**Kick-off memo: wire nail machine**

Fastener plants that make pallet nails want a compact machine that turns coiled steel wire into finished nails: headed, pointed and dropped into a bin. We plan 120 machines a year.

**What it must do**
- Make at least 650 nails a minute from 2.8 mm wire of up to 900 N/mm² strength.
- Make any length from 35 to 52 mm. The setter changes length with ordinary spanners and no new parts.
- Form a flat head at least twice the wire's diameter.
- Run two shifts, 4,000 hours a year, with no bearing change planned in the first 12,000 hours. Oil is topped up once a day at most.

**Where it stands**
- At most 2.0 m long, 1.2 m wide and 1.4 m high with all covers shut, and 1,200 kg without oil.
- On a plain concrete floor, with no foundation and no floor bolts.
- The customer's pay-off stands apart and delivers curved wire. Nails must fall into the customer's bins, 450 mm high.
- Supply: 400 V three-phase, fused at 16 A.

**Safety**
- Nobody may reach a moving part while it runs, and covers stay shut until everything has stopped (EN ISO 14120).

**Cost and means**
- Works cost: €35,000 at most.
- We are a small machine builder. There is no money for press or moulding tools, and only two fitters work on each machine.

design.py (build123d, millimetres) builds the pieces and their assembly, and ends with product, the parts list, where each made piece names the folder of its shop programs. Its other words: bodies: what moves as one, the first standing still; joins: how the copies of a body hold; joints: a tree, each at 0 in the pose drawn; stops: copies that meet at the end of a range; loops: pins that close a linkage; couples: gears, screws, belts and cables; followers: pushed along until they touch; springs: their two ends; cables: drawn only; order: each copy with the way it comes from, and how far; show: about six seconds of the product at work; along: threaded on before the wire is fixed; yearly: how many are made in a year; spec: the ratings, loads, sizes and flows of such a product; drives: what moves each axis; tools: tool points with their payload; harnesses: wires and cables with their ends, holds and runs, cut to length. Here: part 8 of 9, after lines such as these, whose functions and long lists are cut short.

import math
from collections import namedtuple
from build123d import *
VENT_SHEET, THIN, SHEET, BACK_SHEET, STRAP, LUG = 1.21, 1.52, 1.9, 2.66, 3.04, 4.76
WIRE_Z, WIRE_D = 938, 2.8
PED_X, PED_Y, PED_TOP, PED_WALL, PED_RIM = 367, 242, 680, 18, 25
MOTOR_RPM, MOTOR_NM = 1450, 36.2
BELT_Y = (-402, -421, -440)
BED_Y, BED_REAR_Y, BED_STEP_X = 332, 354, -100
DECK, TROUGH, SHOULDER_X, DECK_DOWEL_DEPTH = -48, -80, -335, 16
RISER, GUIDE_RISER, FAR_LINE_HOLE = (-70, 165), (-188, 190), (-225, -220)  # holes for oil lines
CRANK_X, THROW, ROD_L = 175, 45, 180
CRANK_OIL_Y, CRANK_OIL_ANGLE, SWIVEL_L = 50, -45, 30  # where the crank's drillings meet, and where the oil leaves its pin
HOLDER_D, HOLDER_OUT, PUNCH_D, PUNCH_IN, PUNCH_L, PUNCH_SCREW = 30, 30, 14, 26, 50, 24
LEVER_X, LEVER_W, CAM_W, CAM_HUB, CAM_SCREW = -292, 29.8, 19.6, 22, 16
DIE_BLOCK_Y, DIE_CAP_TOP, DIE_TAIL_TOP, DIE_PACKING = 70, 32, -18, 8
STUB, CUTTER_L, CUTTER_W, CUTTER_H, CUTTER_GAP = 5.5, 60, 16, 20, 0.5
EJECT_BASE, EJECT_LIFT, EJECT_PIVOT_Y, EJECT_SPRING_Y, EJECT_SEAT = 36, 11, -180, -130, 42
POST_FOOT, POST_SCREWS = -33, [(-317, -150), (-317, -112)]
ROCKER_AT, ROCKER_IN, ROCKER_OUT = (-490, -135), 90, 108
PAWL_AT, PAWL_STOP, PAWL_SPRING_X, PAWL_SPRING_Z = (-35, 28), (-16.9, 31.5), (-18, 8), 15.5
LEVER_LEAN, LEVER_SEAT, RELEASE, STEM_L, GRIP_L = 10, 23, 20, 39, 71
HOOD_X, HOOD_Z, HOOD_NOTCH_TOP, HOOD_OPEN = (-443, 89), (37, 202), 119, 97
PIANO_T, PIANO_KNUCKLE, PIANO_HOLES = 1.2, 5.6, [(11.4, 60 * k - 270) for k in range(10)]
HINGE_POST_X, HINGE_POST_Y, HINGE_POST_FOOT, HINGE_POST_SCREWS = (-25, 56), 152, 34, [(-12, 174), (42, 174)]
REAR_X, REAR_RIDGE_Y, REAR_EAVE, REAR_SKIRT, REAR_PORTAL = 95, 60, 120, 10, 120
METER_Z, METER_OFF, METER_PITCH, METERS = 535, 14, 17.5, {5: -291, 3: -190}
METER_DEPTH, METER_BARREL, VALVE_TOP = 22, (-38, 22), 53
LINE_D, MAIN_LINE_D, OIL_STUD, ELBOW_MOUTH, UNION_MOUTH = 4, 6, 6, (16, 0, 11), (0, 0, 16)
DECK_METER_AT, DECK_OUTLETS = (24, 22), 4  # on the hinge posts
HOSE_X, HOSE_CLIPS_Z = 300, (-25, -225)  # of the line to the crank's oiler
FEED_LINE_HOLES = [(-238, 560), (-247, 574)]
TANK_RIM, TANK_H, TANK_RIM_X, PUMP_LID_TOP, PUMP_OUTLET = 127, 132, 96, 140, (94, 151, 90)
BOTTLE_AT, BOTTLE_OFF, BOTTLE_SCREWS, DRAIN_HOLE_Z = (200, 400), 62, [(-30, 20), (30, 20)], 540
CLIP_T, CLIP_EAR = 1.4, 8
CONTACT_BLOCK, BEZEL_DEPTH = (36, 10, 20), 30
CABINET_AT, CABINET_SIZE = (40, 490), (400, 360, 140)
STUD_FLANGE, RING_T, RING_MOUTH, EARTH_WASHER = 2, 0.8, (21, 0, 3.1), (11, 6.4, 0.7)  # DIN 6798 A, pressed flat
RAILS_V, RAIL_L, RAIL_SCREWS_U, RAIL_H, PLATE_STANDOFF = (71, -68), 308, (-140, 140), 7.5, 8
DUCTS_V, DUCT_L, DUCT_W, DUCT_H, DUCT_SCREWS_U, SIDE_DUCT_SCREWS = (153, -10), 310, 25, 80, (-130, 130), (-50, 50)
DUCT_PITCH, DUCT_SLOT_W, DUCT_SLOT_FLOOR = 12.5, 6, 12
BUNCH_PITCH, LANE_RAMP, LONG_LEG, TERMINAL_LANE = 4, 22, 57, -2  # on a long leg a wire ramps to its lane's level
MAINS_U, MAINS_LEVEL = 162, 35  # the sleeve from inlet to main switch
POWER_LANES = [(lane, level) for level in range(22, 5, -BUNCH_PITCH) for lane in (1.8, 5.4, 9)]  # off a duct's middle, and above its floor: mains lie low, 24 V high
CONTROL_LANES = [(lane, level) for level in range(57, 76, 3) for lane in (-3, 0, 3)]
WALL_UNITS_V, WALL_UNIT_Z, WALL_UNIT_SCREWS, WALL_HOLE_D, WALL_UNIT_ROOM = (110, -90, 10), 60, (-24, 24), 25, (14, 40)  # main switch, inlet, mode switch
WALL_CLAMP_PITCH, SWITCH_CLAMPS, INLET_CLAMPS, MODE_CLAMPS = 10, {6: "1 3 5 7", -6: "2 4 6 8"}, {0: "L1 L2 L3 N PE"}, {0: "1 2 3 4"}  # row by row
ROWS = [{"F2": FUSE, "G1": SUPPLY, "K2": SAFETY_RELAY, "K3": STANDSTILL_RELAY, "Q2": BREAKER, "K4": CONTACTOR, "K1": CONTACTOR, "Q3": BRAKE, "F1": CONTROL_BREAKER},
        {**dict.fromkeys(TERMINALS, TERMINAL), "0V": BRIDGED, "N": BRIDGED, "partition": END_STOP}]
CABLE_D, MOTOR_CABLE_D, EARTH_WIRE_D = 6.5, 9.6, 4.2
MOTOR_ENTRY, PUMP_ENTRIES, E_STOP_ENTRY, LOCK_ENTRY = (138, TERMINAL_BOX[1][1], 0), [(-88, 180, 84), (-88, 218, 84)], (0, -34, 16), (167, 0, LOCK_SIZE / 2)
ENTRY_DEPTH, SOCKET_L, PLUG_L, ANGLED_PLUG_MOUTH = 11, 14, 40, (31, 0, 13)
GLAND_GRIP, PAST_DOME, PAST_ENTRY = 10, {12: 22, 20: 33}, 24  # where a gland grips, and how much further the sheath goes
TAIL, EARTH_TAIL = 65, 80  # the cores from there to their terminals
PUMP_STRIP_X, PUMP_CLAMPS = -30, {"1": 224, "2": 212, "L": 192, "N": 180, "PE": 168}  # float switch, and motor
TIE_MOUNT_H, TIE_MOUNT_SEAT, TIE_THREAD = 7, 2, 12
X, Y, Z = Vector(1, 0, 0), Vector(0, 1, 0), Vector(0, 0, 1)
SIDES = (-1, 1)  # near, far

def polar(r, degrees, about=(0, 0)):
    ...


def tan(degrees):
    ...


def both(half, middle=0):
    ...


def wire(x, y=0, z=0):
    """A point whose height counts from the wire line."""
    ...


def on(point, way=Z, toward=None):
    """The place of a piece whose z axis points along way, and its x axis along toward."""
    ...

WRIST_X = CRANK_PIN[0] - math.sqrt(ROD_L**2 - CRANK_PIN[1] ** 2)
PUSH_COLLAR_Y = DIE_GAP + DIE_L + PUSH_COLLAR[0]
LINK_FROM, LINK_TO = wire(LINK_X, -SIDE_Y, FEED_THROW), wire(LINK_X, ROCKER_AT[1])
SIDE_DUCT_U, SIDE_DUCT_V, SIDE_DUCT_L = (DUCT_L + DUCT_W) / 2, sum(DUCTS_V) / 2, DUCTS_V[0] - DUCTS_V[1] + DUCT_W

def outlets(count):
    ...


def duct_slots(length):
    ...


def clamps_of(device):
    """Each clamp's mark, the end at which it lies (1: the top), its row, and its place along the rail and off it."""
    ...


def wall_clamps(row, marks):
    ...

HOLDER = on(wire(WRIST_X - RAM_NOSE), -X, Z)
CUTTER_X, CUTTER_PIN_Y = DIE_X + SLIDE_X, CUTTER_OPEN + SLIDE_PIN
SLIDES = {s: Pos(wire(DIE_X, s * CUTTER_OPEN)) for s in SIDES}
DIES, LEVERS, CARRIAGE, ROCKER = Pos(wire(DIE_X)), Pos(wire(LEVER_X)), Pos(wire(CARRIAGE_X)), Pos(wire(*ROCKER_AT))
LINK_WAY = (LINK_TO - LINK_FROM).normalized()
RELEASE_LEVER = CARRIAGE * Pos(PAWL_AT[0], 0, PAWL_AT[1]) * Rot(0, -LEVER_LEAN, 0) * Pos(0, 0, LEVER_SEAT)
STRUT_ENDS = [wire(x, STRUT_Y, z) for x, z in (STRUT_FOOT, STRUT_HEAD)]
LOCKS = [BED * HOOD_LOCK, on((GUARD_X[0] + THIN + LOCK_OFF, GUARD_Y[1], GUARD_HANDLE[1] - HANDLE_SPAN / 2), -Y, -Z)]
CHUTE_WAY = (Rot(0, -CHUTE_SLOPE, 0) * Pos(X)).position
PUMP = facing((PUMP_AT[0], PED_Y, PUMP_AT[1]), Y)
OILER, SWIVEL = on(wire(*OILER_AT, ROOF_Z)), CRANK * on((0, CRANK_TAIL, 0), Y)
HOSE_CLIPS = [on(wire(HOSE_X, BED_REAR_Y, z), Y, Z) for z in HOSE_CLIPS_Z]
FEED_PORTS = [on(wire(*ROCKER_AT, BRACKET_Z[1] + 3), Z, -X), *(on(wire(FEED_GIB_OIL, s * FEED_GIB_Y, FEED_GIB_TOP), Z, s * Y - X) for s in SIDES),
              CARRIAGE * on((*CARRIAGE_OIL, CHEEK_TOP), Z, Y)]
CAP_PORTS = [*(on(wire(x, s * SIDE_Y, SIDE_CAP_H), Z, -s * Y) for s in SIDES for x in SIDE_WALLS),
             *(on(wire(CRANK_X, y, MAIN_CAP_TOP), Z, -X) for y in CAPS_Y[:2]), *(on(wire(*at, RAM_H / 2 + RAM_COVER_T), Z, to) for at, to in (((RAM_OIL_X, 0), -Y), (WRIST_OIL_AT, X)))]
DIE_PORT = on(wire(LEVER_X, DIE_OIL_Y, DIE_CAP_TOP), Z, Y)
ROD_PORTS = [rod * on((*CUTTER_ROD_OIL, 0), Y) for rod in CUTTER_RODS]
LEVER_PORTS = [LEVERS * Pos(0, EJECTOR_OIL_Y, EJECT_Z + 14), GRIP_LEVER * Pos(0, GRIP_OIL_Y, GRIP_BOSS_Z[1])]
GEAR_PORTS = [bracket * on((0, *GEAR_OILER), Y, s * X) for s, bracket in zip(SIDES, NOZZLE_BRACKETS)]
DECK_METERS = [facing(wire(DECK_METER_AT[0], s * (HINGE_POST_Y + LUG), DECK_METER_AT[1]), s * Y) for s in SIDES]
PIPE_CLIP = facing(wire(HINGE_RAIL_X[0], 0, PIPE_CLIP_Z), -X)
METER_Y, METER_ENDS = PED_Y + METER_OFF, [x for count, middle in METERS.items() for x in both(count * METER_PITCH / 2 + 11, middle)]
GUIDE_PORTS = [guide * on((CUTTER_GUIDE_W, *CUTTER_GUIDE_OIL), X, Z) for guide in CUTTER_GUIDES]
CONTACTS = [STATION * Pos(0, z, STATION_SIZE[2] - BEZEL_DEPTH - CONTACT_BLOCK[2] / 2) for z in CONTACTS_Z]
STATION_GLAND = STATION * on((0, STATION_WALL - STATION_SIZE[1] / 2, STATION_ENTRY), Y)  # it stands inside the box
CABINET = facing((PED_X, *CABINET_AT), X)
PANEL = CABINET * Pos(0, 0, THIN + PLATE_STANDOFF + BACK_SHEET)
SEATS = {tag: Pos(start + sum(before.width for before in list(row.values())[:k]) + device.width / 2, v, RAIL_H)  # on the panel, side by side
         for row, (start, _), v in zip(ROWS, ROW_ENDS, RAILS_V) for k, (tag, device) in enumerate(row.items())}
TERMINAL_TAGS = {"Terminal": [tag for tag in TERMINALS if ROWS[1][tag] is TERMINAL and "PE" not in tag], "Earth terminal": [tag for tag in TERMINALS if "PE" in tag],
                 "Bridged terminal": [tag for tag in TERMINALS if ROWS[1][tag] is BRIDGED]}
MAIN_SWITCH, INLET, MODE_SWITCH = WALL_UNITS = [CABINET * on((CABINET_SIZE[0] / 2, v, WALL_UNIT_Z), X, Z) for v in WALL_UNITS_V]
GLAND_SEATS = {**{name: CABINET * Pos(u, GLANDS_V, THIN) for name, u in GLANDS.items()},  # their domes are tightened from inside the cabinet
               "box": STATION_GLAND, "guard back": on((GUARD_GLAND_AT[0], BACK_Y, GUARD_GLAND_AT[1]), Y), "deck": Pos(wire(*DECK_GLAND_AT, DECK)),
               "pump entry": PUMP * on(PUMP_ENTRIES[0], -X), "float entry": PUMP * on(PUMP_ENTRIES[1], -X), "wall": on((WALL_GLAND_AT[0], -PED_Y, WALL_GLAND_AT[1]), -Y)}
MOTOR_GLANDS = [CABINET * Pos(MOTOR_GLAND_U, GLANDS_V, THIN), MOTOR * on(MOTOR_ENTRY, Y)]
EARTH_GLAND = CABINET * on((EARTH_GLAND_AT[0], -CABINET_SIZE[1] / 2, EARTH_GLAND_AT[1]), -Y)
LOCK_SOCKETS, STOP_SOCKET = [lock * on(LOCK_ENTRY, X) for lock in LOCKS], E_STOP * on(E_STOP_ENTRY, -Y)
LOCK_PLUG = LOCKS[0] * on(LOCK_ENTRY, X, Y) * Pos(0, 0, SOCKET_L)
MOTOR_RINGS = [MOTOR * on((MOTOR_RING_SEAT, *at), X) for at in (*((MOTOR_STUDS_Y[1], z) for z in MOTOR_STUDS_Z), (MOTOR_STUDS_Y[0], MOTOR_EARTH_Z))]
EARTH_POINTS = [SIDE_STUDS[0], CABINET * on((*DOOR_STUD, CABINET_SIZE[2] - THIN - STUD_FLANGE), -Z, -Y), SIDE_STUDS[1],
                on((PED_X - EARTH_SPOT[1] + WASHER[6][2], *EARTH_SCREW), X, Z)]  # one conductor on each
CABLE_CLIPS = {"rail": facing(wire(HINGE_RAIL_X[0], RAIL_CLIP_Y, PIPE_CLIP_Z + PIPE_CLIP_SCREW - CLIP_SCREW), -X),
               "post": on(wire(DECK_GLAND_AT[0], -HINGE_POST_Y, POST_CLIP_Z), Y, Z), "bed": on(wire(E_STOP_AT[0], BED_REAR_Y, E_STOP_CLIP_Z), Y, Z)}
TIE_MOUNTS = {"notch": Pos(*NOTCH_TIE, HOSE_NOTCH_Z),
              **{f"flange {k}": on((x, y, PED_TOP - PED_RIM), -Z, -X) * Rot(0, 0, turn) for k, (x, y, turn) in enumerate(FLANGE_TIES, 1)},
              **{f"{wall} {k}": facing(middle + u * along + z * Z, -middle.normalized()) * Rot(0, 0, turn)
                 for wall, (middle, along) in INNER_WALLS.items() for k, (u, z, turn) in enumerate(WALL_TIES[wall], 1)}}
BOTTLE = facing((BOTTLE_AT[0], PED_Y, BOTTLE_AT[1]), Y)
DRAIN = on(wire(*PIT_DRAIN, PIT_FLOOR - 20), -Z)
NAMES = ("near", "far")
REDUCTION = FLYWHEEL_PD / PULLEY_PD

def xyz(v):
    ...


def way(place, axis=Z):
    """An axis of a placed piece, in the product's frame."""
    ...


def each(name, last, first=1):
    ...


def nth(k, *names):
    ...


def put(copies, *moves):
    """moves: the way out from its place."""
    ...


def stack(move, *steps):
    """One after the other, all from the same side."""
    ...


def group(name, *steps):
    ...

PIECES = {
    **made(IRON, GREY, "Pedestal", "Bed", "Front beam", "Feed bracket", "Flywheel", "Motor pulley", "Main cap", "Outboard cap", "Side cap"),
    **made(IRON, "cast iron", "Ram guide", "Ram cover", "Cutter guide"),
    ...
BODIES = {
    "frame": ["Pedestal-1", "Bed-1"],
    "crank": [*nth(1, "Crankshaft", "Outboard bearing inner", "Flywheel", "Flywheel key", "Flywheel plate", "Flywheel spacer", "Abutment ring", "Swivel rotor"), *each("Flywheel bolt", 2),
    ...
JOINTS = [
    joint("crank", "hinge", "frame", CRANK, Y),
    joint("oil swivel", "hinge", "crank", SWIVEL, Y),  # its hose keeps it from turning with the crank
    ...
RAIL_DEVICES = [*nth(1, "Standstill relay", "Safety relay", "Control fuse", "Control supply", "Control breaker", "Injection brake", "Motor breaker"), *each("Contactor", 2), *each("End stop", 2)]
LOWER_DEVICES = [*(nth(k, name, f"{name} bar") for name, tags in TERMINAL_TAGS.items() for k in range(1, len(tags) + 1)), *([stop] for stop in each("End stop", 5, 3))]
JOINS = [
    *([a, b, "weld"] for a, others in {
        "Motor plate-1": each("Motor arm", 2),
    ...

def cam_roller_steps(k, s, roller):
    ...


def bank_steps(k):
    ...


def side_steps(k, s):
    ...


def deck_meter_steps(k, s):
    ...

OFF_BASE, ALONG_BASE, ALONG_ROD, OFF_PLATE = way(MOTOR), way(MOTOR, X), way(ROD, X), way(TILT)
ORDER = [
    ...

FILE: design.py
    group("ejector lever", put("Ejector lever-1"), *cam_roller_steps(1, -1, "Cam roller"), *stack(30 * Y, "Ejector finger-1", each("Ejector finger screw", 2))),
    group("ejector", put("Ejector post-1"), *stack(100 * Z, "Ejector spring pin-1", "Ejector spring-1", "@ejector lever"), put("Ejector pivot-1", 60 * X)),
    *stack(150 * Z, "@ejector", each("Ejector post screw", 2)),
    # feed and straightener
    group("rocker", put("Feed rocker-1"), put("Rocker bush-1", 50 * Z), put(nth(1, "Feed roller", "Feed roller stud"), -40 * Z), put("Feed roller nut-1", 30 * Z)),
    group("spring post", put("Feed spring post-1"), put("Post spigot-1", -30 * X)),
    group("finger", put("Feed finger-1"), *stack(30 * X, *nth(1, "Finger spigot", "Feed tip", "Feed tip screw"))),
    group("carriage", put("Feed carriage-1"), put("Feed block-1", -100 * X), put(each("Feed block screw", 2), 60 * Z), put("@spring post", -70 * Y),
          put("Feed spring-1", -70 * X), put("@finger", -7 * X, -50 * Y),
          *stack(-50 * Y, "Feed finger pivot-1", "Feed finger stop-1"), *stack(30 * way(RELEASE_LEVER), "Release lever-1", "Release grip-1"),
          *stack(-30 * X, "Wire nozzle-1", "Nozzle screw-1")),
    group("feed", put("Feed bracket-1"), put("@rocker", 100 * X), *stack(110 * Z, "Rocker pin-1"), put("@carriage", 40 * Y, 100 * Z), put(["Near feed gib-1", "Far feed gib-1"], -190 * X),
          *stack(-30 * Y, "Feed gib nut-1", "Feed gib bolt-1"), *stack(60 * Z, each("Feed gib screw", 6), each("Feed oil elbow", len(FEED_PORTS)))),
    put("@feed", -100 * X), put(each("Long bracket screw", 2), -130 * X), put(each("Short bracket screw", 3), -40 * X),
    group("feed link", put("Feed link-1"), *stack(-30 * LINK_WAY, "Link nut-1", nth(1, "Crank end eye", "Crank end inner")), *stack(30 * LINK_WAY, "Link nut-2", nth(1, "Rod end eye", "Rod end ball")),
          put("Feed crank screw-1", -40 * X), *stack(30 * X, "Ball spacer-1", "Feed nut-1")),
    *stack(80 * Z, "Ball spacer-2", "@feed link", "Rocker screw-1"),
    group("straightener plate", put("Straightener flange-1"), put("Straightener plate-1", -30 * X)),
    *stack(-60 * X, "@straightener plate", each("Flange washer", 2), each("Flange screw", 2)),
    *bank_steps(1), *bank_steps(2),
    *stack(80 * OFF_PLATE, ["@bank 1", "@bank 2", "Entry guide-1"], [*each("Roller block screw", 8), *each("Entry guide screw", 2)]),
    # chute, tray, sides and oiling
    group("chute lid", put("Chute lid-1"), put("Chute baffle-1", -60 * Z)),
    group("chute", put("Nail chute-1"), put("@chute lid", 80 * Z), put("Chute lug-1", -20 * Y), put("Chute lug-2", 20 * Y)),
    put("@chute", -260 * CHUTE_WAY), put(each("Chute screw", 4), -20 * X),
    group("tray", put("Drip tray-1"), put("Tray drain-1", -20 * Z), put("Near tray strap-1", -20 * Y), put("Far tray strap-1", 120 * Y)),
    put("@tray", -260 * X), put("Tray screw-1", -20 * Y), put("Tray screw-2", -16 * Z, -120 * X),
    *side_steps(1, -1), *side_steps(2, 1), put("Line plug-1", -20 * X), *stack(-50 * Y, "Splash flap-1", each("Flap screw", 2)),
    *stack(-60 * Y, "Side cover-1", each("Side cover washer", 4), each("Side cover screw", 4), each("Jack nut", 3), [*each("Upper jack screw", 2), "Lower jack screw-1"]),
    group("oil pump", put(["Oil pump-1", "Oil tank-1"]), put(each("Tank screw", 4), -140 * Z), put(each("Cable gland", 11, 10), 20 * X)), *stack(150 * Y, "@oil pump", each("Pump screw", 2)),
    *stack(40 * Y, each("Hose clip", 2), each("Hose clip screw", 2), "Bottle holder-1", each("Bottle screw", 2)), put("Oil bottle-1", 110 * Z, 120 * Y),
    # electrics: the panel is wired first; each cable is then threaded from its device to its terminals
    group("button box", put("Button box-1"), put("Cable gland-7", 12 * Z, -60 * X), put("Cable gland nut-7", -20 * Z)),
    *stack(-60 * X, "@button box", each("Button box screw", 2)),
    *stack(80 * Y, ["Emergency stop box-1", "Emergency stop button-1"], each("Emergency stop screw", 2)), put("Stop socket-1", -20 * Z),
    group("panel", put("Mounting plate-1"), *stack(90 * X, [*each("Rail", 2), *each("Wiring duct", 2)], each("Side duct", 2), [*each("Rail screw", 4), *each("Duct screw", 8)]),
          *stack(20 * X, *RAIL_DEVICES, *LOWER_DEVICES)),
    group("cabinet", put("Cabinet-1"), put(each("Clinch nut", 6), 20 * Y, 100 * X), put("Cabinet keeper-1", 20 * X), put(["Earth stud-1", "Earth stud-3"], 20 * Y, 100 * X),
          put(each("Wall bushing", 3), -30 * Y, 100 * X), *stack(20 * Y, each("Wall unit seal", 3), ["Main switch-1", "Main switch knob-1"], ["Mode switch-1", "Mode switch knob-1"], "Supply inlet-1"),
          put(each("Wall unit screw", 6), -30 * Y, 100 * X),
          put(["Motor gland-1", *each("Cable gland", 6)], 130 * X), put(["Motor gland nut-1", *each("Cable gland nut", 6)], -20 * X),
          put("Earth gland-1", -20 * Z), put("Cable gland nut-9", 20 * Z, 120 * X)),
    *stack(160 * X, "@cabinet", each("Plate spacer", 4), "@panel", each("Cabinet screw", 4)),
    *(put(copy, 20 * Y, 100 * X) for copy in nth(3, "Ring terminal", "Earth washer", "Earth nut")),
    *stack(30 * X, "Earth seat washer-1", "Ring terminal-4", "Earth washer-4", "Earth screw-1"),
    *stack(-60 * X, ["Button box lid-1", *each("Button bezel", 2), *each("Contact block", 3), "Start button-1", "Stop button-1"], each("Box lid screw", 4)),
    put("Stop plug-1", -20 * Z), *stack(40 * Y, ["Cable clip-3", "Terminal cover-1"], ["Clip screw-3", *each("Terminal cover screw", 2)]),
    # hood and rear cover
    group("hinge frame", put("Hinge rail-1"), put(nth(1, "Near hinge post", "Far hinge post"), -40 * Z)),
    put("@hinge frame", 200 * Z), put(each("Hinge post screw", 4), 260 * Z), *deck_meter_steps(1, -1), *deck_meter_steps(2, 1), *stack(-30 * X, "Pipe clip-1", "Pipe clip screw-1"),
    *stack(130 * Z, ["Strut post-1", "Lock bracket-1"], [*each("Strut post screw", 2), *each("Lock bracket screw", 2)]),
    *stack(80 * way(LOCKS[0]), "Guard lock-1", each("Lock screw", 2)), put("Lock socket-1", 12 * way(LOCKS[0], X), 80 * Z),
    put("Hood lock plug-1", 10 * way(LOCK_PLUG), 80 * way(LOCKS[0])),
    *(put(copy, 30 * way(CABLE_CLIPS[name])) for k, name in enumerate(("rail", "post"), 1) for copy in nth(k, "Cable clip", "Clip screw")),
    group("hood", put("Hood-1"), put("Vent plate-1", 20 * Z), put("Strut lug-1", -200 * Z), put(["Hood hinge leaf-1", "Rail hinge leaf-1"], 40 * X),
          put(["Near hood edging-1", "Far hood edging-1"], -40 * Z), put("Handle-1", -20 * Y),
          *stack(30 * Y, "Handle screw-1", ["Strut tube-1", "Strut rod-1"], "Strut pivot-2")),
    put("@hood", 200 * Z), put(each("Hood hinge screw", len(PIANO_HOLES)), 20 * X), put("Strut pivot-1", -20 * Y, 50 * Z, 150 * Y, -300 * X),
    put("Lock tongue-1", 24 * way(LOCKS[0]), 60 * Y, 600 * X), put("Handle screw-2", 60 * Y, 600 * X),  # lined up with its lock before it is tightened
    group("rear cover", put("Rear cover-1"), put("Rear cover front-1", -40 * X), put("Rear cover back-1", 20 * X), put(["Inspection plug-1", "Crank oiler-1"], 20 * Z),
          put("Crank oiler nut-1", -200 * Z)),
    put("@rear cover", 200 * Z), put(each("Rear cover screw", 2), -20 * Y), put(each("Rear cover screw", 4, 3), 20 * Y),
    # belt drive and its guard
    *stack(-160 * Y, [*each("Guard stay", 2), *each("Guard spacer", 2)], each("Stay screw", 2)),
    group("guard back", put("Guard back-1"), *stack(-60 * Y, "Guard lock-2", each("Lock screw", 4, 3)), put([*each("Guard lock nut", 2), "Cable gland-8"], 20 * Y),
          put("Cable gland nut-8", -20 * Y), put("Lock socket-2", -20 * Z)),
    *stack(-160 * Y, "@guard back", [*each("Lower guard screw", 2), *each("Upper guard screw", 2)]), put("Guard lock plug-1", -12 * Z, -60 * Y),
    *stack(-160 * Y, ["Flywheel-1", "Motor pulley-1"], "Flywheel plate-1", each("Flywheel bolt", 2)),
    put(each("Lower guard nut", 2), 12 * Y, -30 * Z, 520 * X), put("Pulley screw-1", 130 * ALONG_BASE),
    {"put": each("Belt", len(BELT_Y)), "in_place": "wound"},  # endless belts, slipped over the pulleys with the motor lifted
    group("guard", put("Drive guard-1"), *stack(30 * Y, "Front guard rim-1", "Rear guard rim-1"), put("Handle-2", -20 * X), put("Lock tongue-2", 120 * Y),
          put(each("Handle screw", 4, 3), 30 * X, 30 * Z, 120 * Y),
          *stack(30 * X, *(nth(k, "Guard hinge pin", "Guard hinge socket") for k in (1, 2)))),
    put("@guard", -220 * Y),
    # the cabinet is shut once the last cable is connected and tested
    *stack(160 * X, each("Duct lid", 2), each("Side duct lid", 2), "Door seal-1"),
    *(put(copy, 20 * Y, 100 * X) for copy in nth(1, "Ring terminal", "Earth washer", "Earth nut")),
    group("cabinet door", put("Cabinet door-1"), put("Cabinet keeper-2", -20 * X), *(put(nth(k, "Fixed hinge leaf", "Door hinge leaf"), -20 * Y) for k in (3, 4)),
          put(nth(1, "Cam lock", "Cam lock plug"), 40 * X),
          *stack(-40 * X, *nth(1, "Cam lock nut", "Lock cam", "Lock cam washer", "Lock cam screw"), *nth(2, "Earth stud", "Ring terminal", "Earth washer", "Earth nut"))),
    put("@cabinet door", -12 * Y, 60 * X), put(each("Hinge screw", 12, 7), -20 * Y),
]


# ================================================================ oil lines
NYLON, PIPE, BLACK = "#d9dbcf plastic", "copper", "black rubber"


def line(d, finish, points, ways, ends_on="frame"):
    bodies = ["frame"] * (len(points) - 1) + [ends_on]
    return {"d": d, "finish": finish, "through": [[body, xyz(p), xyz(w.normalized())] for body, p, w in zip(bodies, points, ways)]}

def run(d, finish, leaves, points, arrives, ends_on="frame"):
    """A line that swings through points; it leaves the first and arrives at the last in the ways given."""
    points = [Vector(p) for p in points]
    legs = [(b - a) / (b - a).length ** 2 for a, b in zip(points, points[1:])]
    ways = [leaves, *(a + b for a, b in zip(legs, legs[1:])), arrives]
    for end, beside in ((0, 1), (-1, -2)):  # it stays straight in a gland
        if legs[end].get_angle(ways[end]) < 0.1:
            ways[beside] = ways[end]
    return line(d, finish, points, ways, ends_on)


def laid(d, finish, corners):
    """A line of straight runs, bent round its corners at four diameters."""
    corners = [Vector(p) for p in corners]
    corners = corners[:1] + [b for a, b in zip(corners, corners[1:]) if (b - a).length > 0.01]
    legs = [b - a for a, b in zip(corners, corners[1:])]
    bends = [0, *(4 * d * tan(a.get_angle(b) / 2) for a, b in zip(legs, legs[1:])), 0]
    shares = [min(1, (leg.length - 1) / (a + b + 0.01)) for leg, a, b in zip(legs, bends, bends[1:])]
    through = [(corners[0], legs[0])]
    for k in range(1, len(legs)):
        if (reach := bends[k] * min(shares[k - 1], shares[k])) > 0.2:
            through += [(corners[k] - legs[k - 1].normalized() * reach, legs[k - 1]), (corners[k] + legs[k].normalized() * reach, legs[k])]
    return line(d, finish, *zip(*through, (corners[-1], legs[-1])))


def point(place, *at):
    return (place * Pos(*at)).position


def to_elbow(start, points, port, ends_on="frame", finish=NYLON):
    return run(LINE_D, finish, Z, [start, *points, point(port, ELBOW_MOUTH)], -way(port, X), ends_on)


def to_union(start, points, port, ends_on):
    return run(LINE_D, NYLON, Z, [start, *points, point(port, UNION_MOUTH)], -way(port), ends_on)


def valve(s, outlet):
    """The top of a metering valve on the pedestal, counted from the front."""
    return [middle + u for count, middle in METERS.items() for u in outlets(count)][outlet], s * METER_Y, METER_Z + VALVE_TOP


def in_riser(s, k):
    """Through the deck from below, at one of six places round the hole."""
    x, y = polar(11, 60 * k, RISER)
    return [wire(x, s * y, z) for z in (-125, -100, DECK, DECK + 25)]


def to_deck(s, outlet, k):
    """From a valve on the pedestal under the bed's edge, and up through its middle bay."""
    return [(-133 + 5 * outlet, s * (305 - 9 * outlet), PED_TOP + 2), *in_riser(s, k)]


def bed_oil_lines(s):
    front, middle, rear = CAP_PORTS[3 * (s > 0):][:3]
    routes = [
        (rear, 1, [wire(-35, s * 195, 45), wire(42, s * 210, 60)]),
        (middle, 2, [wire(-115, s * 188, 45), wire(-195, s * 208, 62)]),
        (front, 3, [wire(-135, s * 165, 100), wire(-285, s * 158, 116), wire(-330, s * 205, 74)]),
        (CAP_PORTS[6 + (s > 0)], 5, [wire(-30, s * 132, 70), wire(90, s * 95, 97)]),
    ]
    x, y = GUIDE_RISER[0], s * GUIDE_RISER[1]
    into_bay = [wire(FAR_LINE_HOLE[0], PED_Y - t, FAR_LINE_HOLE[1]) for t in (-4, 24)] if s > 0 else []
    return [
        *(to_elbow(valve(s, k), [(-279 + 11 * k, s * (279 - 4 * k), 640), (-191 + 6 * k, s * (298 - 8 * k), 665), *to_deck(s, k, place), *points], port)
          for k, (port, place, points) in enumerate(routes, 1)),
        to_elbow(valve(s, 0), [(-298, s * 272, PED_TOP), *into_bay, *(wire(x, y, z) for z in (-135, -112, DECK, -25)), wire(x - 18, s * 150 + 18, 14)], GUIDE_PORTS[s > 0]),
    ]


def deck_oil_lines(k, s):
    """From the distributor on a hinge post; the hoses to what moves stand in open bows."""
    first, second, third, last = (point(DECK_METERS[k], -s * u, VALVE_TOP, METER_OFF) for u in outlets(DECK_OUTLETS))
    to_wrist = [wire(-14, -135, 120), wire(-18, -62, 92)], CAP_PORTS[9]
    to_push_pin = [wire(-40, 158, 128), wire(-235, 135, 122), wire(-285, 100, 72)], DIE_PORT
    return [
        to_elbow(first, *(to_wrist, to_push_pin)[k]),
        to_union(second, [wire(-40, s * 184, 142), wire(-175, s * 204, 128)], ROD_PORTS[k], f"{NAMES[k]} cutter rod"),
        to_union(third, [wire(-40, s * 174, 160), wire(-215, s * 186, 162)], LEVER_PORTS[k], ("ejector", "grip lever")[k]),
        to_elbow(last, [], GEAR_PORTS[k], finish=PIPE),
    ]


def deck_main_line():
    """From the far distributors up to the deck's, across along the hinge rail, and down to the near ones."""
    (x, z), y, clip = DECK_METER_AT, HINGE_POST_Y + LUG + METER_OFF, point(PIPE_CLIP, 0, 0, MAIN_LINE_D / 2 + CLIP_T)
    (front, rear), top = both(DECK_OUTLETS * METER_PITCH / 2 + 2, x), clip.Z - WIRE_Z
    half = [(rear, y, z), (rear + 34, y, z), (rear + 34, y, 75), (rear + 14, y - 30, 112), (clip.X, y - 70, top - 38), (clip.X, y - 110, top)]
    risers = [[(METER_ENDS[3] - 9, s * METER_Y, METER_Z), (-60, s * METER_Y, METER_Z), (-60, s * 130, METER_Z + 50), (-50, s * 130, PED_TOP + 20), in_riser(s, 0)[0],
               wire(in_riser(s, 0)[0].X, s * y, z), wire(front, s * y, z)] for s in SIDES]
    return [laid(MAIN_LINE_D, PIPE, corners) for corners in (*risers, [wire(u, s * v, w) for s in (1, -1) for u, v, w in half[::s]])]


def feed_oil_line(k, points):
    """It loops into the pedestal and comes out at the notch in its front."""
    (x, z), y = FEED_LINE_HOLES[k], -132 + 6 * k
    loop = [(-222 + 6 * k, -259 + 8 * k, 603 + 12 * k), (x, -257, z + 15), (x, -PED_Y, z), (x, PED_WALL - PED_Y, z)]
    return to_elbow(valve(-1, 5 + k), [*loop, (-235, y, 650), (-275, y, 668), (-PED_X, y, 668), *points], FEED_PORTS[k])


# Oil: 15 bar from the pump through copper pipe to six distributors in a row, and 24 metered lines; spent oil runs from the crank pit to the bottle.
OIL_LINES = [
    run(MAIN_LINE_D, PIPE, -X, [point(PUMP, *PUMP_OUTLET), (-342, 328, 332), (-357, 285, 374), (-366, 268, 486), (-366, 258, 522), (METER_ENDS[0], METER_Y, METER_Z)], X),
    *(laid(MAIN_LINE_D, PIPE, [(x, s * METER_Y, METER_Z) for x in METER_ENDS[1:3]]) for s in SIDES),
    *deck_main_line(), *bed_oil_lines(-1), *bed_oil_lines(1), *deck_oil_lines(0, -1), *deck_oil_lines(1, 1),
    to_elbow(valve(-1, 7), [*to_deck(-1, 5, 4), wire(-95, -110, 55)], CAP_PORTS[8]),
    to_elbow(valve(1, 7), [(-110, 290, 648), (HOSE_X - 70, BED_REAR_Y, 648), *(point(clip, u, 0, LINE_D / 2 + CLIP_T) for clip in HOSE_CLIPS[::-1] for u in both(8)),
                           *(wire(HOSE_X + x, y, z) for x, y, z in ((0, 368, 108), (10, 332, 150), (45, REAR_RIDGE_Y, 210))), point(OILER, 45, 0, ELBOW_MOUTH[2])], OILER),
    run(LINE_D, NYLON, -Z, [point(OILER, 0, 0, 0), *(wire(CRANK_X + x, y, z) for x, y, z in ((80, 35, 145), (70, 160, 120), (45, 272, 80), (18, 306, 32))),
                            point(SWIVEL, 0, 0, SWIVEL_L)], -Y),
    feed_oil_line(0, [(-457, -170, 699), (-541, -203, 758), (-589, -202, 818), (-612, -175, 880), (-582, -142, 950)]),
    feed_oil_line(1, [(-457, -165, 696), (-545, -200, 754), (-594, -198, 816), (-612, -165, 880), (-596, -110, 924)]),
    to_elbow(valve(1, 5), [(-235, 256, 726), (-330, 256, 746), (-385, 248, 750), (-510, 165, 778), (-552, 135, 830), (-583, 104, 905)], FEED_PORTS[2]),
    to_elbow(valve(1, 6), [(-228, 262, 728), (-330, 262, 746), (-385, 254, 750), (-508, 168, 785), (-542, 130, 832), (-555, 112, 905), (-550, 85, 968)], FEED_PORTS[3], "feed"),
    run(10, BLACK, -Z, [point(DRAIN, 0, 0, 11), point(DRAIN, 0, 0, 90), *((BOTTLE_AT[0], y, DRAIN_HOLE_Z) for y in (150, PED_Y - PED_WALL, PED_Y + 10)),
                        *(point(BOTTLE, 0, v, BOTTLE_OFF) for v in (85, 56))], -Z),  # drain hose
]


# Supply: 400 V, three phases, neutral and earth, fused at 16 A on site, from the wall inlet X0 through the main switch Q1.
#   Motor M1, 5.5 kW, 11.4 A: motor breaker Q2, contactors K4 and K1 in series, both watched by K2, terminals U, V and W; 2.5 mm2.
#   Brake Q3: whenever K1 drops it feeds direct current into U and V, and stops the flywheel in about 3 s; meanwhile its contact bars a start.
#   Oil pump M2, 230 V, 0.2 A: control breaker F1, 4 A, and a contact of K2, so that it oils before the start; terminals L and N; 0.75 mm2.
# Control: 24 V, 0.9 A at most, from the rail supply G1 behind F1. Its 0 V is earthed, and the fuse F2, 2 A, guards the thinnest cores.
#   The station's red button S3, the shut-and-locked contacts of drive guard and hood, and the emergency stop S4: in series in channels A and B of the safety relay K2.
#   Start button S2, behind K2: the coils of K1 and K4. They hold themselves with the mode switch S1 at run and the pump's float switch shut; else the button only inches.
#   The locks' solenoids, 0.35 A each: S1 at unlock, once the standstill relay K3 finds no voltage on the motor's windings.
# Earth: from the inlet to the earth terminals, which their rail joins, and on to motor, pump and G1; 4 mm2 to cabinet, door and pedestal.
# A rail terminal's clamp takes one wire; where two meet in a device's clamp they share a twin ferrule.
DEVICES = {"Q1": "Main switch-1", "S1": "Mode switch-1", "Q2": "Motor breaker-1", "K1": "Contactor-1", "K4": "Contactor-2", "Q3": "Injection brake-1",
           "F1": "Control breaker-1", "F2": "Control fuse-1", "G1": "Control supply-1", "K2": "Safety relay-1", "K3": "Standstill relay-1",
           **{tag: f"{name}-{k}" for name, tags in TERMINAL_TAGS.items() for k, tag in enumerate(tags, 1)}}
POWER_NETS = [  # wire, amps, and each net with its clamps in turn
    ("2.5 mm2 black", 11.4, "L1 Q1:2 Q2:1", "L2 Q1:4 Q2:3", "L3 Q1:6 Q2:5", "1L1 Q2:2 K4:1", "1L2 Q2:4 K4:3", "1L3 Q2:6 K4:5",
     "2L1 K4:2 K1:1", "2L2 K4:4 K1:3", "2L3 K4:6 K1:5", "U K1:2 U:panel", "V K1:4 V:panel", "W K1:6 W:panel"),
    ("2.5 mm2 black", 0.5, "L1 Q2:1 F1:1", "1L1 K4:1 Q3:L1", "1L2 K4:3 Q3:L2", "U K1:2 Q3:T1", "V K1:4 Q3:T2"),
    ("1.5 mm2 black", 0.01, "U Q3:T1 K3:L1", "V Q3:T2 K3:L2", "W K1:6 K3:L3"),
    ("2.5 mm2 light blue", 0.5, "N Q1:8 N:panel2"),
    ("0.75 mm2 light blue", 0.3, "N N:panel G1:N"),
    ("0.75 mm2 red", 0.3, "L G1:L F1:2 K2:23", "pump K2:24 L:panel"),
    ("0.75 mm2 green-yellow", 0, "PE PE3:panel G1:PE"),
]
CONTROL_NETS = [
    ("0.75 mm2 dark blue", 0.9, "+24V G1:+ F2:1", "24V F2:2 K2:13 K2:A1 K3:A1 K3:13", "still K3:14 S1:3", "locks 11:panel S1:4 12:panel"),
    ("0.75 mm2 dark blue", 0.5, "ready 1:panel K2:14 S1:1", "run S1:2 21:panel", "oil 22:panel K1:13", "start 2:panel K1:14 Q3:22", "coils Q3:21 K4:A1 K1:A1"),
    ("0.75 mm2 dark blue", 0.05, "A1 K2:S11 3:panel", "A2 5:panel 7:panel", "A3 9:panel 13:panel", "A4 15:panel 17:panel", "A5 19:panel K2:S12",
     "B1 K2:S21 4:panel", "B2 6:panel 8:panel", "B3 10:panel 14:panel", "B4 16:panel 18:panel", "B5 20:panel K2:S22",
     "reset1 K2:S33 K1:21", "reset2 K1:22 K4:22", "reset3 K4:21 K2:S34", "brake1 Q3:X1 K1:31", "brake2 K1:32 Q3:X2"),
    ("0.75 mm2 blue-white", 0.9, "0V G1:- K2:A2 K3:A2 0V:panel2", "0V G1:-2 K1:A2 K4:A2"),
    ("0.75 mm2 green-yellow", 0, "0V>PE 0V:panel PE1:panel"),
]
FIELD_CABLES = {  # kind, and of each core: net, colour, pin at the device, clamp in the cabinet, amps
    "motor": ("4x2.5 oil-resistant cable", "U brown M1:U1 U:field 11.4", "V black M1:V1 V:field 11.4", "W grey M1:W1 W:field 11.4", "PE green-yellow M1:PE PE2:field 0"),
    "station": ("6x0.5 white oil-resistant cable", "ready white S2:13 1:field 0.5", "start brown S2:14 2:field 0.5",
                "A1 green S3:11 3:field 0.05", "B1 yellow S3:21 4:field 0.05", "A2 grey S3:12 5:field 0.05", "B2 pink S3:22 6:field 0.05"),
    "guard": ("8x0.25 PUR cable", "locks white 1 11:field 0.35", "0V brown 2 0V:field 0.35",  # cores 7 and 8 are spare, and cut back under the sleeve
              "A2 green 3 7:field 0.05", "A3 yellow 4 9:field 0.05", "B2 grey 5 8:field 0.05", "B3 pink 6 10:field 0.05"),
    "hood": ("8x0.25 PUR cable", "locks white 1 12:field 0.35", "0V brown 2 0V:field2 0.35",
             "A3 green 3 13:field 0.05", "A4 yellow 4 15:field 0.05", "B3 grey 5 14:field 0.05", "B4 pink 6 16:field 0.05"),
    "stop": ("4x0.75 PUR cable", "A4 brown 1 17:field 0.05", "A5 white 2 19:field 0.05", "B4 blue 3 18:field 0.05", "B5 black 4 20:field 0.05"),
    "float": ("2x0.75 oil-resistant cable", "run brown M2:1 21:field 0.5", "oil blue M2:2 22:field 0.5"),
    "pump": ("3x0.75 oil-resistant cable", "pump brown M2:L L:field 0.2", "N blue M2:N N:field2 0.2", "PE green-yellow M2:PE PE3:field 0"),
}

# A wire leaves each of these places along its z axis
PANEL_CLAMPS = {f"{tag}:{mark}": SEATS[tag] * on((u, end * device.height / 2, w), end * Y) for row in ROWS for tag, device in row.items() for mark, end, _, (u, w) in clamps_of(device)}
WALL_CLAMPS = {f"{tag}:{mark}": PANEL.inverse() * place * on((*at, WALL_UNIT_ROOM[1]), -Z)
               for tag, place, rows in (("Q1", MAIN_SWITCH, SWITCH_CLAMPS), ("S1", MODE_SWITCH, MODE_CLAMPS)) for row in rows.items() for mark, at in wall_clamps(*row).items()}
CLAMPS = PANEL_CLAMPS | WALL_CLAMPS
WALL_LEVEL = WALL_UNIT_Z - THIN - PLATE_STANDOFF - BACK_SHEET
PANEL_BUILT, PANEL_FITTED, BONDED = "End stop-5", "Cabinet screw-4", "Earth screw-1"  # steps of the order


def wire_end(copy, by, place, **more):
    return {"on": copy, "by": by, "at": xyz(place), "out": xyz(way(place)), **more}


def clamp_end(clamp, **more):
    return wire_end(DEVICES[clamp.split(":")[0]], "ferrule", PANEL * CLAMPS[clamp], **more)


def ring_end(copy, ring, d, place):
    return wire_end(copy, f"ring M{d}", place * on(RING_MOUTH, X), drawn=ring, row=xyz(way(place)))


def wall_end(copy, place, row, marks):
    floor = WALL_UNIT_ROOM[1]
    return wire_end(copy, "ferrule", place * on((row, 0, floor), -Z), pins={mark: xyz(point(place, *at, floor)) for mark, at in wall_clamps(row, marks).items()})


def in_gland(copy, gland, **more):
    return {"by": copy, "at": xyz(point(gland, 0, 0, GLAND_GRIP)), "along": xyz(way(gland)), **more}


def sheath_end(gland, beyond):
    return {"by": "strip", "at": xyz(point(gland, 0, 0, GLAND_GRIP + beyond)), "along": xyz(math.copysign(1, beyond) * way(gland))}


def hold(name, lane):
    """A gland, clip or tie mount. A tie takes up to three cables, side by side."""
    if name in GLAND_SEATS:
        return in_gland(f"Cable gland-{[*GLAND_SEATS].index(name) + 1}", GLAND_SEATS[name])
    if name in CABLE_CLIPS:
        clip = CABLE_CLIPS[name]
        return {"by": f"Cable clip-{[*CABLE_CLIPS].index(name) + 1}", "at": xyz(point(clip, 0, 0, CABLE_D / 2 + CLIP_T)), "along": xyz(way(clip, X))}
    mount = TIE_MOUNTS[name]
    return {"tie": f"Tie mount-{[*TIE_MOUNTS].index(name) + 1}", "at": xyz(point(mount, 0, lane * CABLE_D, TIE_MOUNT_H + CABLE_D / 2)), "along": xyz(way(mount, X))}


def via(*steps, **more):
    return {"via": [xyz(step) if isinstance(step, (tuple, Vector)) else step for step in steps], **more}


def on_panel(*corners):
    return [point(PANEL, corner) for corner in corners]


def nearest(places, to):
    return min(places, key=lambda place: abs(place - to))


def into_duct(clamp, lane, toward=None):
    """Two corners of a wire: before the slot or wall hole that it takes, and in its lane of the duct."""
    u, v, level = CLAMPS[clamp].position
    if clamp in WALL_CLAMPS:
        hole = nearest(WALL_UNITS_V, v)
        return [Vector(u, hole + (v - hole) * BUNCH_PITCH / WALL_CLAMP_PITCH, level) for u in (CABINET_SIZE[0] / 2 + WALL_UNIT_ROOM[0], SIDE_DUCT_U + lane)]
    duct, gap = nearest(DUCTS_V, v), nearest(duct_slots(DUCT_L), toward or u)
    u = min(max(u, gap - 1), gap + 1)
    return [Vector(u, duct + math.copysign(DUCT_W / 2 + 2, v - duct), level), Vector(u, duct + lane * math.copysign(1, duct), level)]


def main_duct(corners):
    """The duct in which a wire lies for most of its way; a short link is only dressed."""
    steps = [(q - p, q) for p, q in zip(corners, corners[1:])]
    along, down = sum(abs(step.X) for step, _ in steps[2:-2]), abs(corners[2].Y - corners[-3].Y) + DUCT_W
    if down < SIDE_DUCT_L - DUCT_W and max(along, down) < sum(step.length for step, _ in steps) / 2:
        return {"dressed": True}
    _, at = max(steps[2:-2], key=lambda pair: abs(pair[0].Y if down > along else pair[0].X))
    return {"in": f"Side duct-{1 + (at.X > 0)}" if down > along else f"Wiring duct-{1 + (at.Y < SIDE_DUCT_V)}"}


def duct_run(a, b, side, lane, level):
    """From clamp to clamp in a lane of its own; from one cross duct to the other, mains take the right side duct and 24 V the left."""
    across = TERMINAL_LANE if side > 0 and "panel" in a + b else lane
    (leaves, start), (arrives, end) = into_duct(a, across), into_duct(b, across)
    first, last, same_duct = CLAMPS[a].position, CLAMPS[b].position, abs(start.Y - end.Y) < 1
    if same_duct and abs(leaves.Y - arrives.Y) > DUCT_W and abs(first.X - last.X) < DUCT_PITCH + 2:  # straight through both walls
        return via(a, *on_panel(*(into_duct(clamp, across, (first.X + last.X) / 2)[0] for clamp in (a, b))), b, dressed=True)
    if a in WALL_CLAMPS or b in WALL_CLAMPS:
        turns = [Vector(SIDE_DUCT_U + lane, (end if a in WALL_CLAMPS else start).Y, level)]
    else:
        turns = [] if same_duct else [Vector(side * (SIDE_DUCT_U + lane), at.Y, level) for at in (start, end)]

    def ramp(at, toward):
        return [Vector(at.X + math.copysign(LANE_RAMP, toward.X - at.X), at.Y, level)] if abs(toward.X - at.X) > LONG_LEG else []

    corners = [leaves, start, *ramp(start, [*turns, end][0]), *turns, *ramp(end, [start, *turns][-1]), end, arrives]
    return via(a, *on_panel(*corners), b, **main_duct([first, *corners, last]))


def panel_wires(name, nets, side, lanes):
    """Single wires with ferrules, laid on the bench; those for the switches in the wall are connected once the panel is in."""
    links = [(net, a, b, size, amps) for size, amps, *chains in nets for net, *clamps in map(str.split, chains) for a, b in zip(clamps, clamps[1:])]
    return {"name": name, "after": PANEL_BUILT,
            "ends": {clamp: clamp_end(clamp, after=PANEL_FITTED) if clamp in WALL_CLAMPS else clamp_end(clamp) for link in links for clamp in link[1:3]},
            "runs": [duct_run(a, b, side, *lanes[k % len(lanes)]) for k, (_, a, b, *_) in enumerate(links)],
            "wires": [[net, f"{a}.1", f"{b}.1", size, amps] for net, a, b, size, amps in links]}


def field_cable(name, step, device, route, tails=None, lane=0, holds=None, **connected):
    """From a device's plug, or from the tails in its terminal room, to a gland in the cabinet's back, and core by core to the terminals.

    tails: for each pin its end, and the way there from the end of the sheath.
    """
    kind, *cores = FIELD_CABLES[name]
    cores, section, tails = [core.split() for core in cores], kind.split()[0].split("x")[1], tails or {}
    gland, size, d = (MOTOR_GLANDS[0], 20, MOTOR_CABLE_D) if name == "motor" else (GLAND_SEATS[name], 12, CABLE_D)
    wires = [(core, f"sheath.{k}", core[3]) for k, core in enumerate(cores, 1)] + [(core, f"device.{k}", core[2]) for k, core in enumerate(cores, 1) if tails]
    return {"name": f"{name.title()} cable", "after": step,
            "ends": {"device": device, **{pin: end for pin, (end, *_) in tails.items()},
                     "sheath": sheath_end(gland, PAST_DOME[size]), **{clamp: clamp_end(clamp, **connected) for *_, clamp, _ in cores}},
            "holds": holds or {at: hold(at, lane) for at in (*route, name) if isinstance(at, str)},
            "runs": [via("device", *route, name, PAST_DOME[size], "sheath"), *(via("device", *steps, pin) for pin, (_, *steps) in tails.items()),
                     *(via("sheath", EARTH_TAIL if net == "PE" else TAIL, clamp) for net, *_, clamp, _ in cores)],
            "cables": [{"kind": kind, "d": d, "from": "device", "to": "sheath", "cores": [[net, str(k), str(k), colour, float(amps)] for k, (net, colour, *_, amps) in enumerate(cores, 1)]}],
            "wires": [[net, start, f"{end}.1", f"{section} mm2 {colour}", float(amps)] for (net, colour, *_, amps), start, end in wires]}


def bond(name, after, start, route, end, **holds):
    return {"name": f"{name.title()} bond", "after": after, "ends": {name: start, "earth": end}, "holds": holds,
            "runs": [via(name, *route, "earth")], "wires": [["PE", "earth.1", f"{name}.1", "4 mm2 green-yellow flex"]]}


def earth_end(k, copy):
    return ring_end(copy, f"Ring terminal-{k}", 6, EARTH_POINTS[k - 1])


def pump_tails(**lengths):
    return {f"M2:{mark}": (wire_end("Oil pump-1", "ferrule", PUMP * on((PUMP_STRIP_X, PUMP_CLAMPS[mark], PUMP_ENTRIES[0][2]), -X)), length) for mark, length in lengths.items()}


MOTOR_TAILS = {f"M1:{mark}": (ring_end("Motor housing-1" if mark == "PE" else f"Motor terminal-{k + 1}", f"Motor ring terminal-{k + 1}", 5, MOTOR_RINGS[k]), length)
               for k, (mark, length) in enumerate({"U1": 46, "V1": 40, "W1": 46, "PE": 85}.items())}
STATION_TAILS = {  # they lie in loops behind the buttons, so that the lid can be wired beside its box
    mark: (wire_end(f"Contact block-{k + 1}", "ferrule", CONTACTS[k] * on((s * CONTACT_BLOCK[0] / 2, 0, 0), s * X)), length,
           *(point(CONTACTS[k], s * u, v, w) for u, v, w in ((8, 24, -19), (27, 20, -9))))
    for k, (marks, length) in enumerate((("S2:13 S2:14", 125), ("S3:11 S3:12", 90), ("S3:21 S3:22", 95))) for s, mark in zip(SIDES, marks.split())}
LOCKS_KEYED = "by their lengths: neither cable reaches the other lock"

# Between the ends and holds of a run stand its free lengths, and the points that it is led through. Earth cores have the most slack, and so let go last.
HARNESSES = [
    {"name": "Supply", "after": PANEL_FITTED,  # live even with the main switch off, and so in an orange sleeve
     "ends": {"X0": wall_end("Supply inlet-1", INLET, *max(INLET_CLAMPS.items())), "Q1": wall_end("Main switch-1", MAIN_SWITCH, *max(SWITCH_CLAMPS.items())), "PE4": clamp_end("PE4:panel")},
     "holds": {"fork": {"at": xyz(point(INLET, 0, 0, -8)), "along": xyz(-Y)}},
     "runs": [via("X0", 45, "fork"), via("fork", *on_panel((150, -90, WALL_LEVEL), (135, -29, 30), (106, -29, 22)), "PE4", dressed=True),
              via("fork", *on_panel(*((MAINS_U, v, level) for v, level in ((-90, WALL_LEVEL), (-25, MAINS_LEVEL), (50, MAINS_LEVEL), (110, WALL_LEVEL + 5)))), "Q1",
                  dressed=True, cover="orange sleeve")],
     "wires": [*([f"{net} in", f"X0.{net}", f"Q1.{pin}", "2.5 mm2 black", 11.9] for net, pin in (("L1", 1), ("L2", 3), ("L3", 5))),
               ["N in", "X0.N", "Q1.7", "2.5 mm2 light blue", 0.5], ["PE", "X0.PE", "PE4.1", "2.5 mm2 green-yellow"]]},
    panel_wires("Power", POWER_NETS, 1, POWER_LANES),
    panel_wires("Control", CONTROL_NETS, -1, CONTROL_LANES),
    field_cable("motor", "Motor ring terminal-4", sheath_end(MOTOR_GLANDS[1], -PAST_ENTRY),  # its bow lets the motor's base tilt as the belts are set
                [PAST_ENTRY, "entry", 440, (212, -60, 350), (260, 80, 340)], MOTOR_TAILS,
                holds={"entry": in_gland("Motor gland-2", MOTOR_GLANDS[1]), "motor": in_gland("Motor gland-1", MOTOR_GLANDS[0], after=BONDED)}, after=BONDED),
    field_cable("station", BONDED, sheath_end(STATION_GLAND, PAST_DOME[12]),
                [PAST_DOME[12], "box", 210, (-386, -270, 654), (-397, -215, 642), (-400, -165, 648), "notch", 200, (-278, -148, 671), (-235, -160, 645),
                 "flange 1", 147, "flange 2", 135, "flange 4", 127, "near 1", 140, "near 2", 135, "rear 1", 140, "rear 2", 125], STATION_TAILS, -1),
    field_cable("hood", "Hood lock plug-1", wire_end("Lock socket-1", "M12 8", LOCK_PLUG * on(ANGLED_PLUG_MOUTH, X), drawn="Hood lock plug-1", keyed=LOCKS_KEYED),
                [83, "rail", 150, wire(12, -165, 152), "post", 130, "deck", 295, (22, -130, 690), (28, -144, 645),
                 "flange 3", 49, "flange 4", 126, "near 1", 150, "near 2", 133, "rear 1", 150, "rear 2", 125], lane=1),
    field_cable("guard", "Guard lock plug-1", wire_end("Lock socket-2", "M12 8", LOCK_SOCKETS[1] * Pos(0, 0, SOCKET_L + PLUG_L), drawn="Guard lock plug-1", keyed=LOCKS_KEYED),
                [95, "guard back", 292, "wall", 150, "near 1", 145, "near 2", 127, "rear 1", 145, "rear 2", 115]),
    field_cable("stop", "Stop plug-1", wire_end("Stop socket-1", "M12 4", STOP_SOCKET * Pos(0, 0, SOCKET_L + PLUG_L), drawn="Stop plug-1"),
                [49, "bed", 290, (-35, 330, 610), (20, 235, 570), "far 1", 145, "far 2", 145, "rear 3", 148, "rear 4", 110]),
    field_cable("pump", BONDED, sheath_end(GLAND_SEATS["pump entry"], -PAST_ENTRY),
                [PAST_ENTRY, "pump entry", 270, "far 3", 145, "far 4", 130, "rear 5", 135], pump_tails(L=45, N=43, PE=58), -0.5),
    field_cable("float", BONDED, sheath_end(GLAND_SEATS["float entry"], -PAST_ENTRY),
                [PAST_ENTRY, "float entry", 270, "far 3", 145, "far 4", 130, "rear 5", 150], pump_tails(**{"1": 43, "2": 43}), 0.5),
    bond("cabinet", "Ring terminal-3", earth_end(3, "Earth stud-3"), [130], clamp_end("PE1:field")),
    bond("pedestal", "Ring terminal-4", earth_end(4, "Earth screw-1"), [95, "gland", 100], clamp_end("PE4:field"), gland=in_gland("Earth gland-1", EARTH_GLAND)),
    bond("door", "Hinge screw-12", earth_end(2, "Earth stud-2"), [180, point(CABINET, -170, -140, 110)], earth_end(1, "Earth stud-1")),  # it hangs in a loop beside the hinges
]

product = {
    "name": "High-speed wire nail machine",
    "yearly": 120,
    "pieces": PIECES,
    "bodies": BODIES,
    "joins": JOINS,
    "joints": JOINTS,
    "stops": [{"joint": "release lever", "at": RELEASE, "between": ["Feed finger-1", "Feed finger stop-1"]}],
    "loops": [
        {"between": ["connecting rod", "ram"], "at": xyz(wire(WRIST_X)), "axis": xyz(Y)},
        *({"between": [f"{side} cutter rod", f"{side} cutter"], "at": xyz(wire(CUTTER_X, s * CUTTER_PIN_Y)), "axis": xyz(X)} for side, s in zip(NAMES, SIDES)),
        {"between": ["feed link", "near shaft"], "type": "ball", "at": xyz(LINK_FROM), "axis": xyz(X)},
        {"between": ["feed", "feed roller"], "type": "slot", "along": xyz(Y), "at": xyz(ROCKER * Pos(0, ROCKER_OUT, -2)), "axis": xyz(Z)},
        {"between": ["strut tube", "hood"], "at": xyz(STRUT_ENDS[1]), "axis": xyz(Y)},
    ],
    "couples": [
        *({"follows": "motor", "drive": "crank", "between": ["Motor pulley-1", "Flywheel-1"], "belt": belt} for belt in each("Belt", len(BELT_Y))),
        *({"follows": f"{side} shaft", "drive": "crank", "ratio": -s, "between": nth(k, "Side gear", "Crank gear")} for k, side, s in zip((1, 2), NAMES, SIDES)),
    ],
    "followers": [
        {"joint": "grip lever", "between": ["Grip roller-1", "Grip cam-1"], "toward": -1},
        {"joint": "moving die", "between": ["Push pin-1", "Grip bolt-1"], "toward": -1},
        {"joint": "ejector", "between": ["Cam roller-1", "Ejector cam-1"], "toward": -1},
    ],

    "springs": [
        {"copy": "Die spring-1", "from": ["frame", xyz(wire(LEVER_X, DIE_BLOCK_Y))], "to": ["moving die", xyz(wire(LEVER_X, PUSH_COLLAR_Y))]},
        {"copy": "Ejector spring-1", "from": ["frame", xyz(wire(LEVER_X, EJECT_SPRING_Y, POST_FOOT))], "to": ["ejector", xyz(wire(LEVER_X, EJECT_SPRING_Y, EJECT_SEAT))]},
        {"copy": "Feed spring-1", "from": ["feed", xyz(CARRIAGE * Pos(PAWL_SPRING_X[1], 0, PAWL_SPRING_Z))],
         "to": ["release lever", xyz(CARRIAGE * Pos(PAWL_SPRING_X[0], 0, PAWL_SPRING_Z))]},
    ],
    "drives": [{"joint": "crank", "by": ["Motor housing-1", "Motor shaft-1"], "rated": round(0.95 * MOTOR_NM * REDUCTION), "peak": round(0.95 * 2.3 * MOTOR_NM * REDUCTION),
                "speed": round(6 * MOTOR_RPM / REDUCTION), "brake": False}],
    "tools": [
        {"on": "Punch-1", "at": xyz(HOLDER * Pos(0, 0, HOLDER_OUT - PUNCH_IN + PUNCH_L)), "payload_kg": 0},
        *({"on": f"Cutter-{k}", "at": xyz(SLIDES[s] * Pos(STUB, 0, 0)), "payload_kg": 0} for k, s in enumerate(SIDES, 1)),
        {"on": "Feed block-1", "at": xyz(CARRIAGE), "payload_kg": 0.5},  # the wire between pay-off and dies
    ],
    "harnesses": HARNESSES,
    "cables": OIL_LINES,  # pipes and hoses
    "order": ORDER,
    "show": [
        {"move": {"hood": HOOD_OPEN, "drive guard": 100, "release lever": RELEASE}, "seconds": 1.2},
        {"move": {"release lever": 0, "start button": 4}, "seconds": 0.3},
        {"move": {"start button": 0}, "seconds": 0.2},
        {"move": {"crank": 1080}, "seconds": 4, "steady": True},
        {"move": {"hood": 0, "drive guard": 0}, "seconds": 1},
    ],
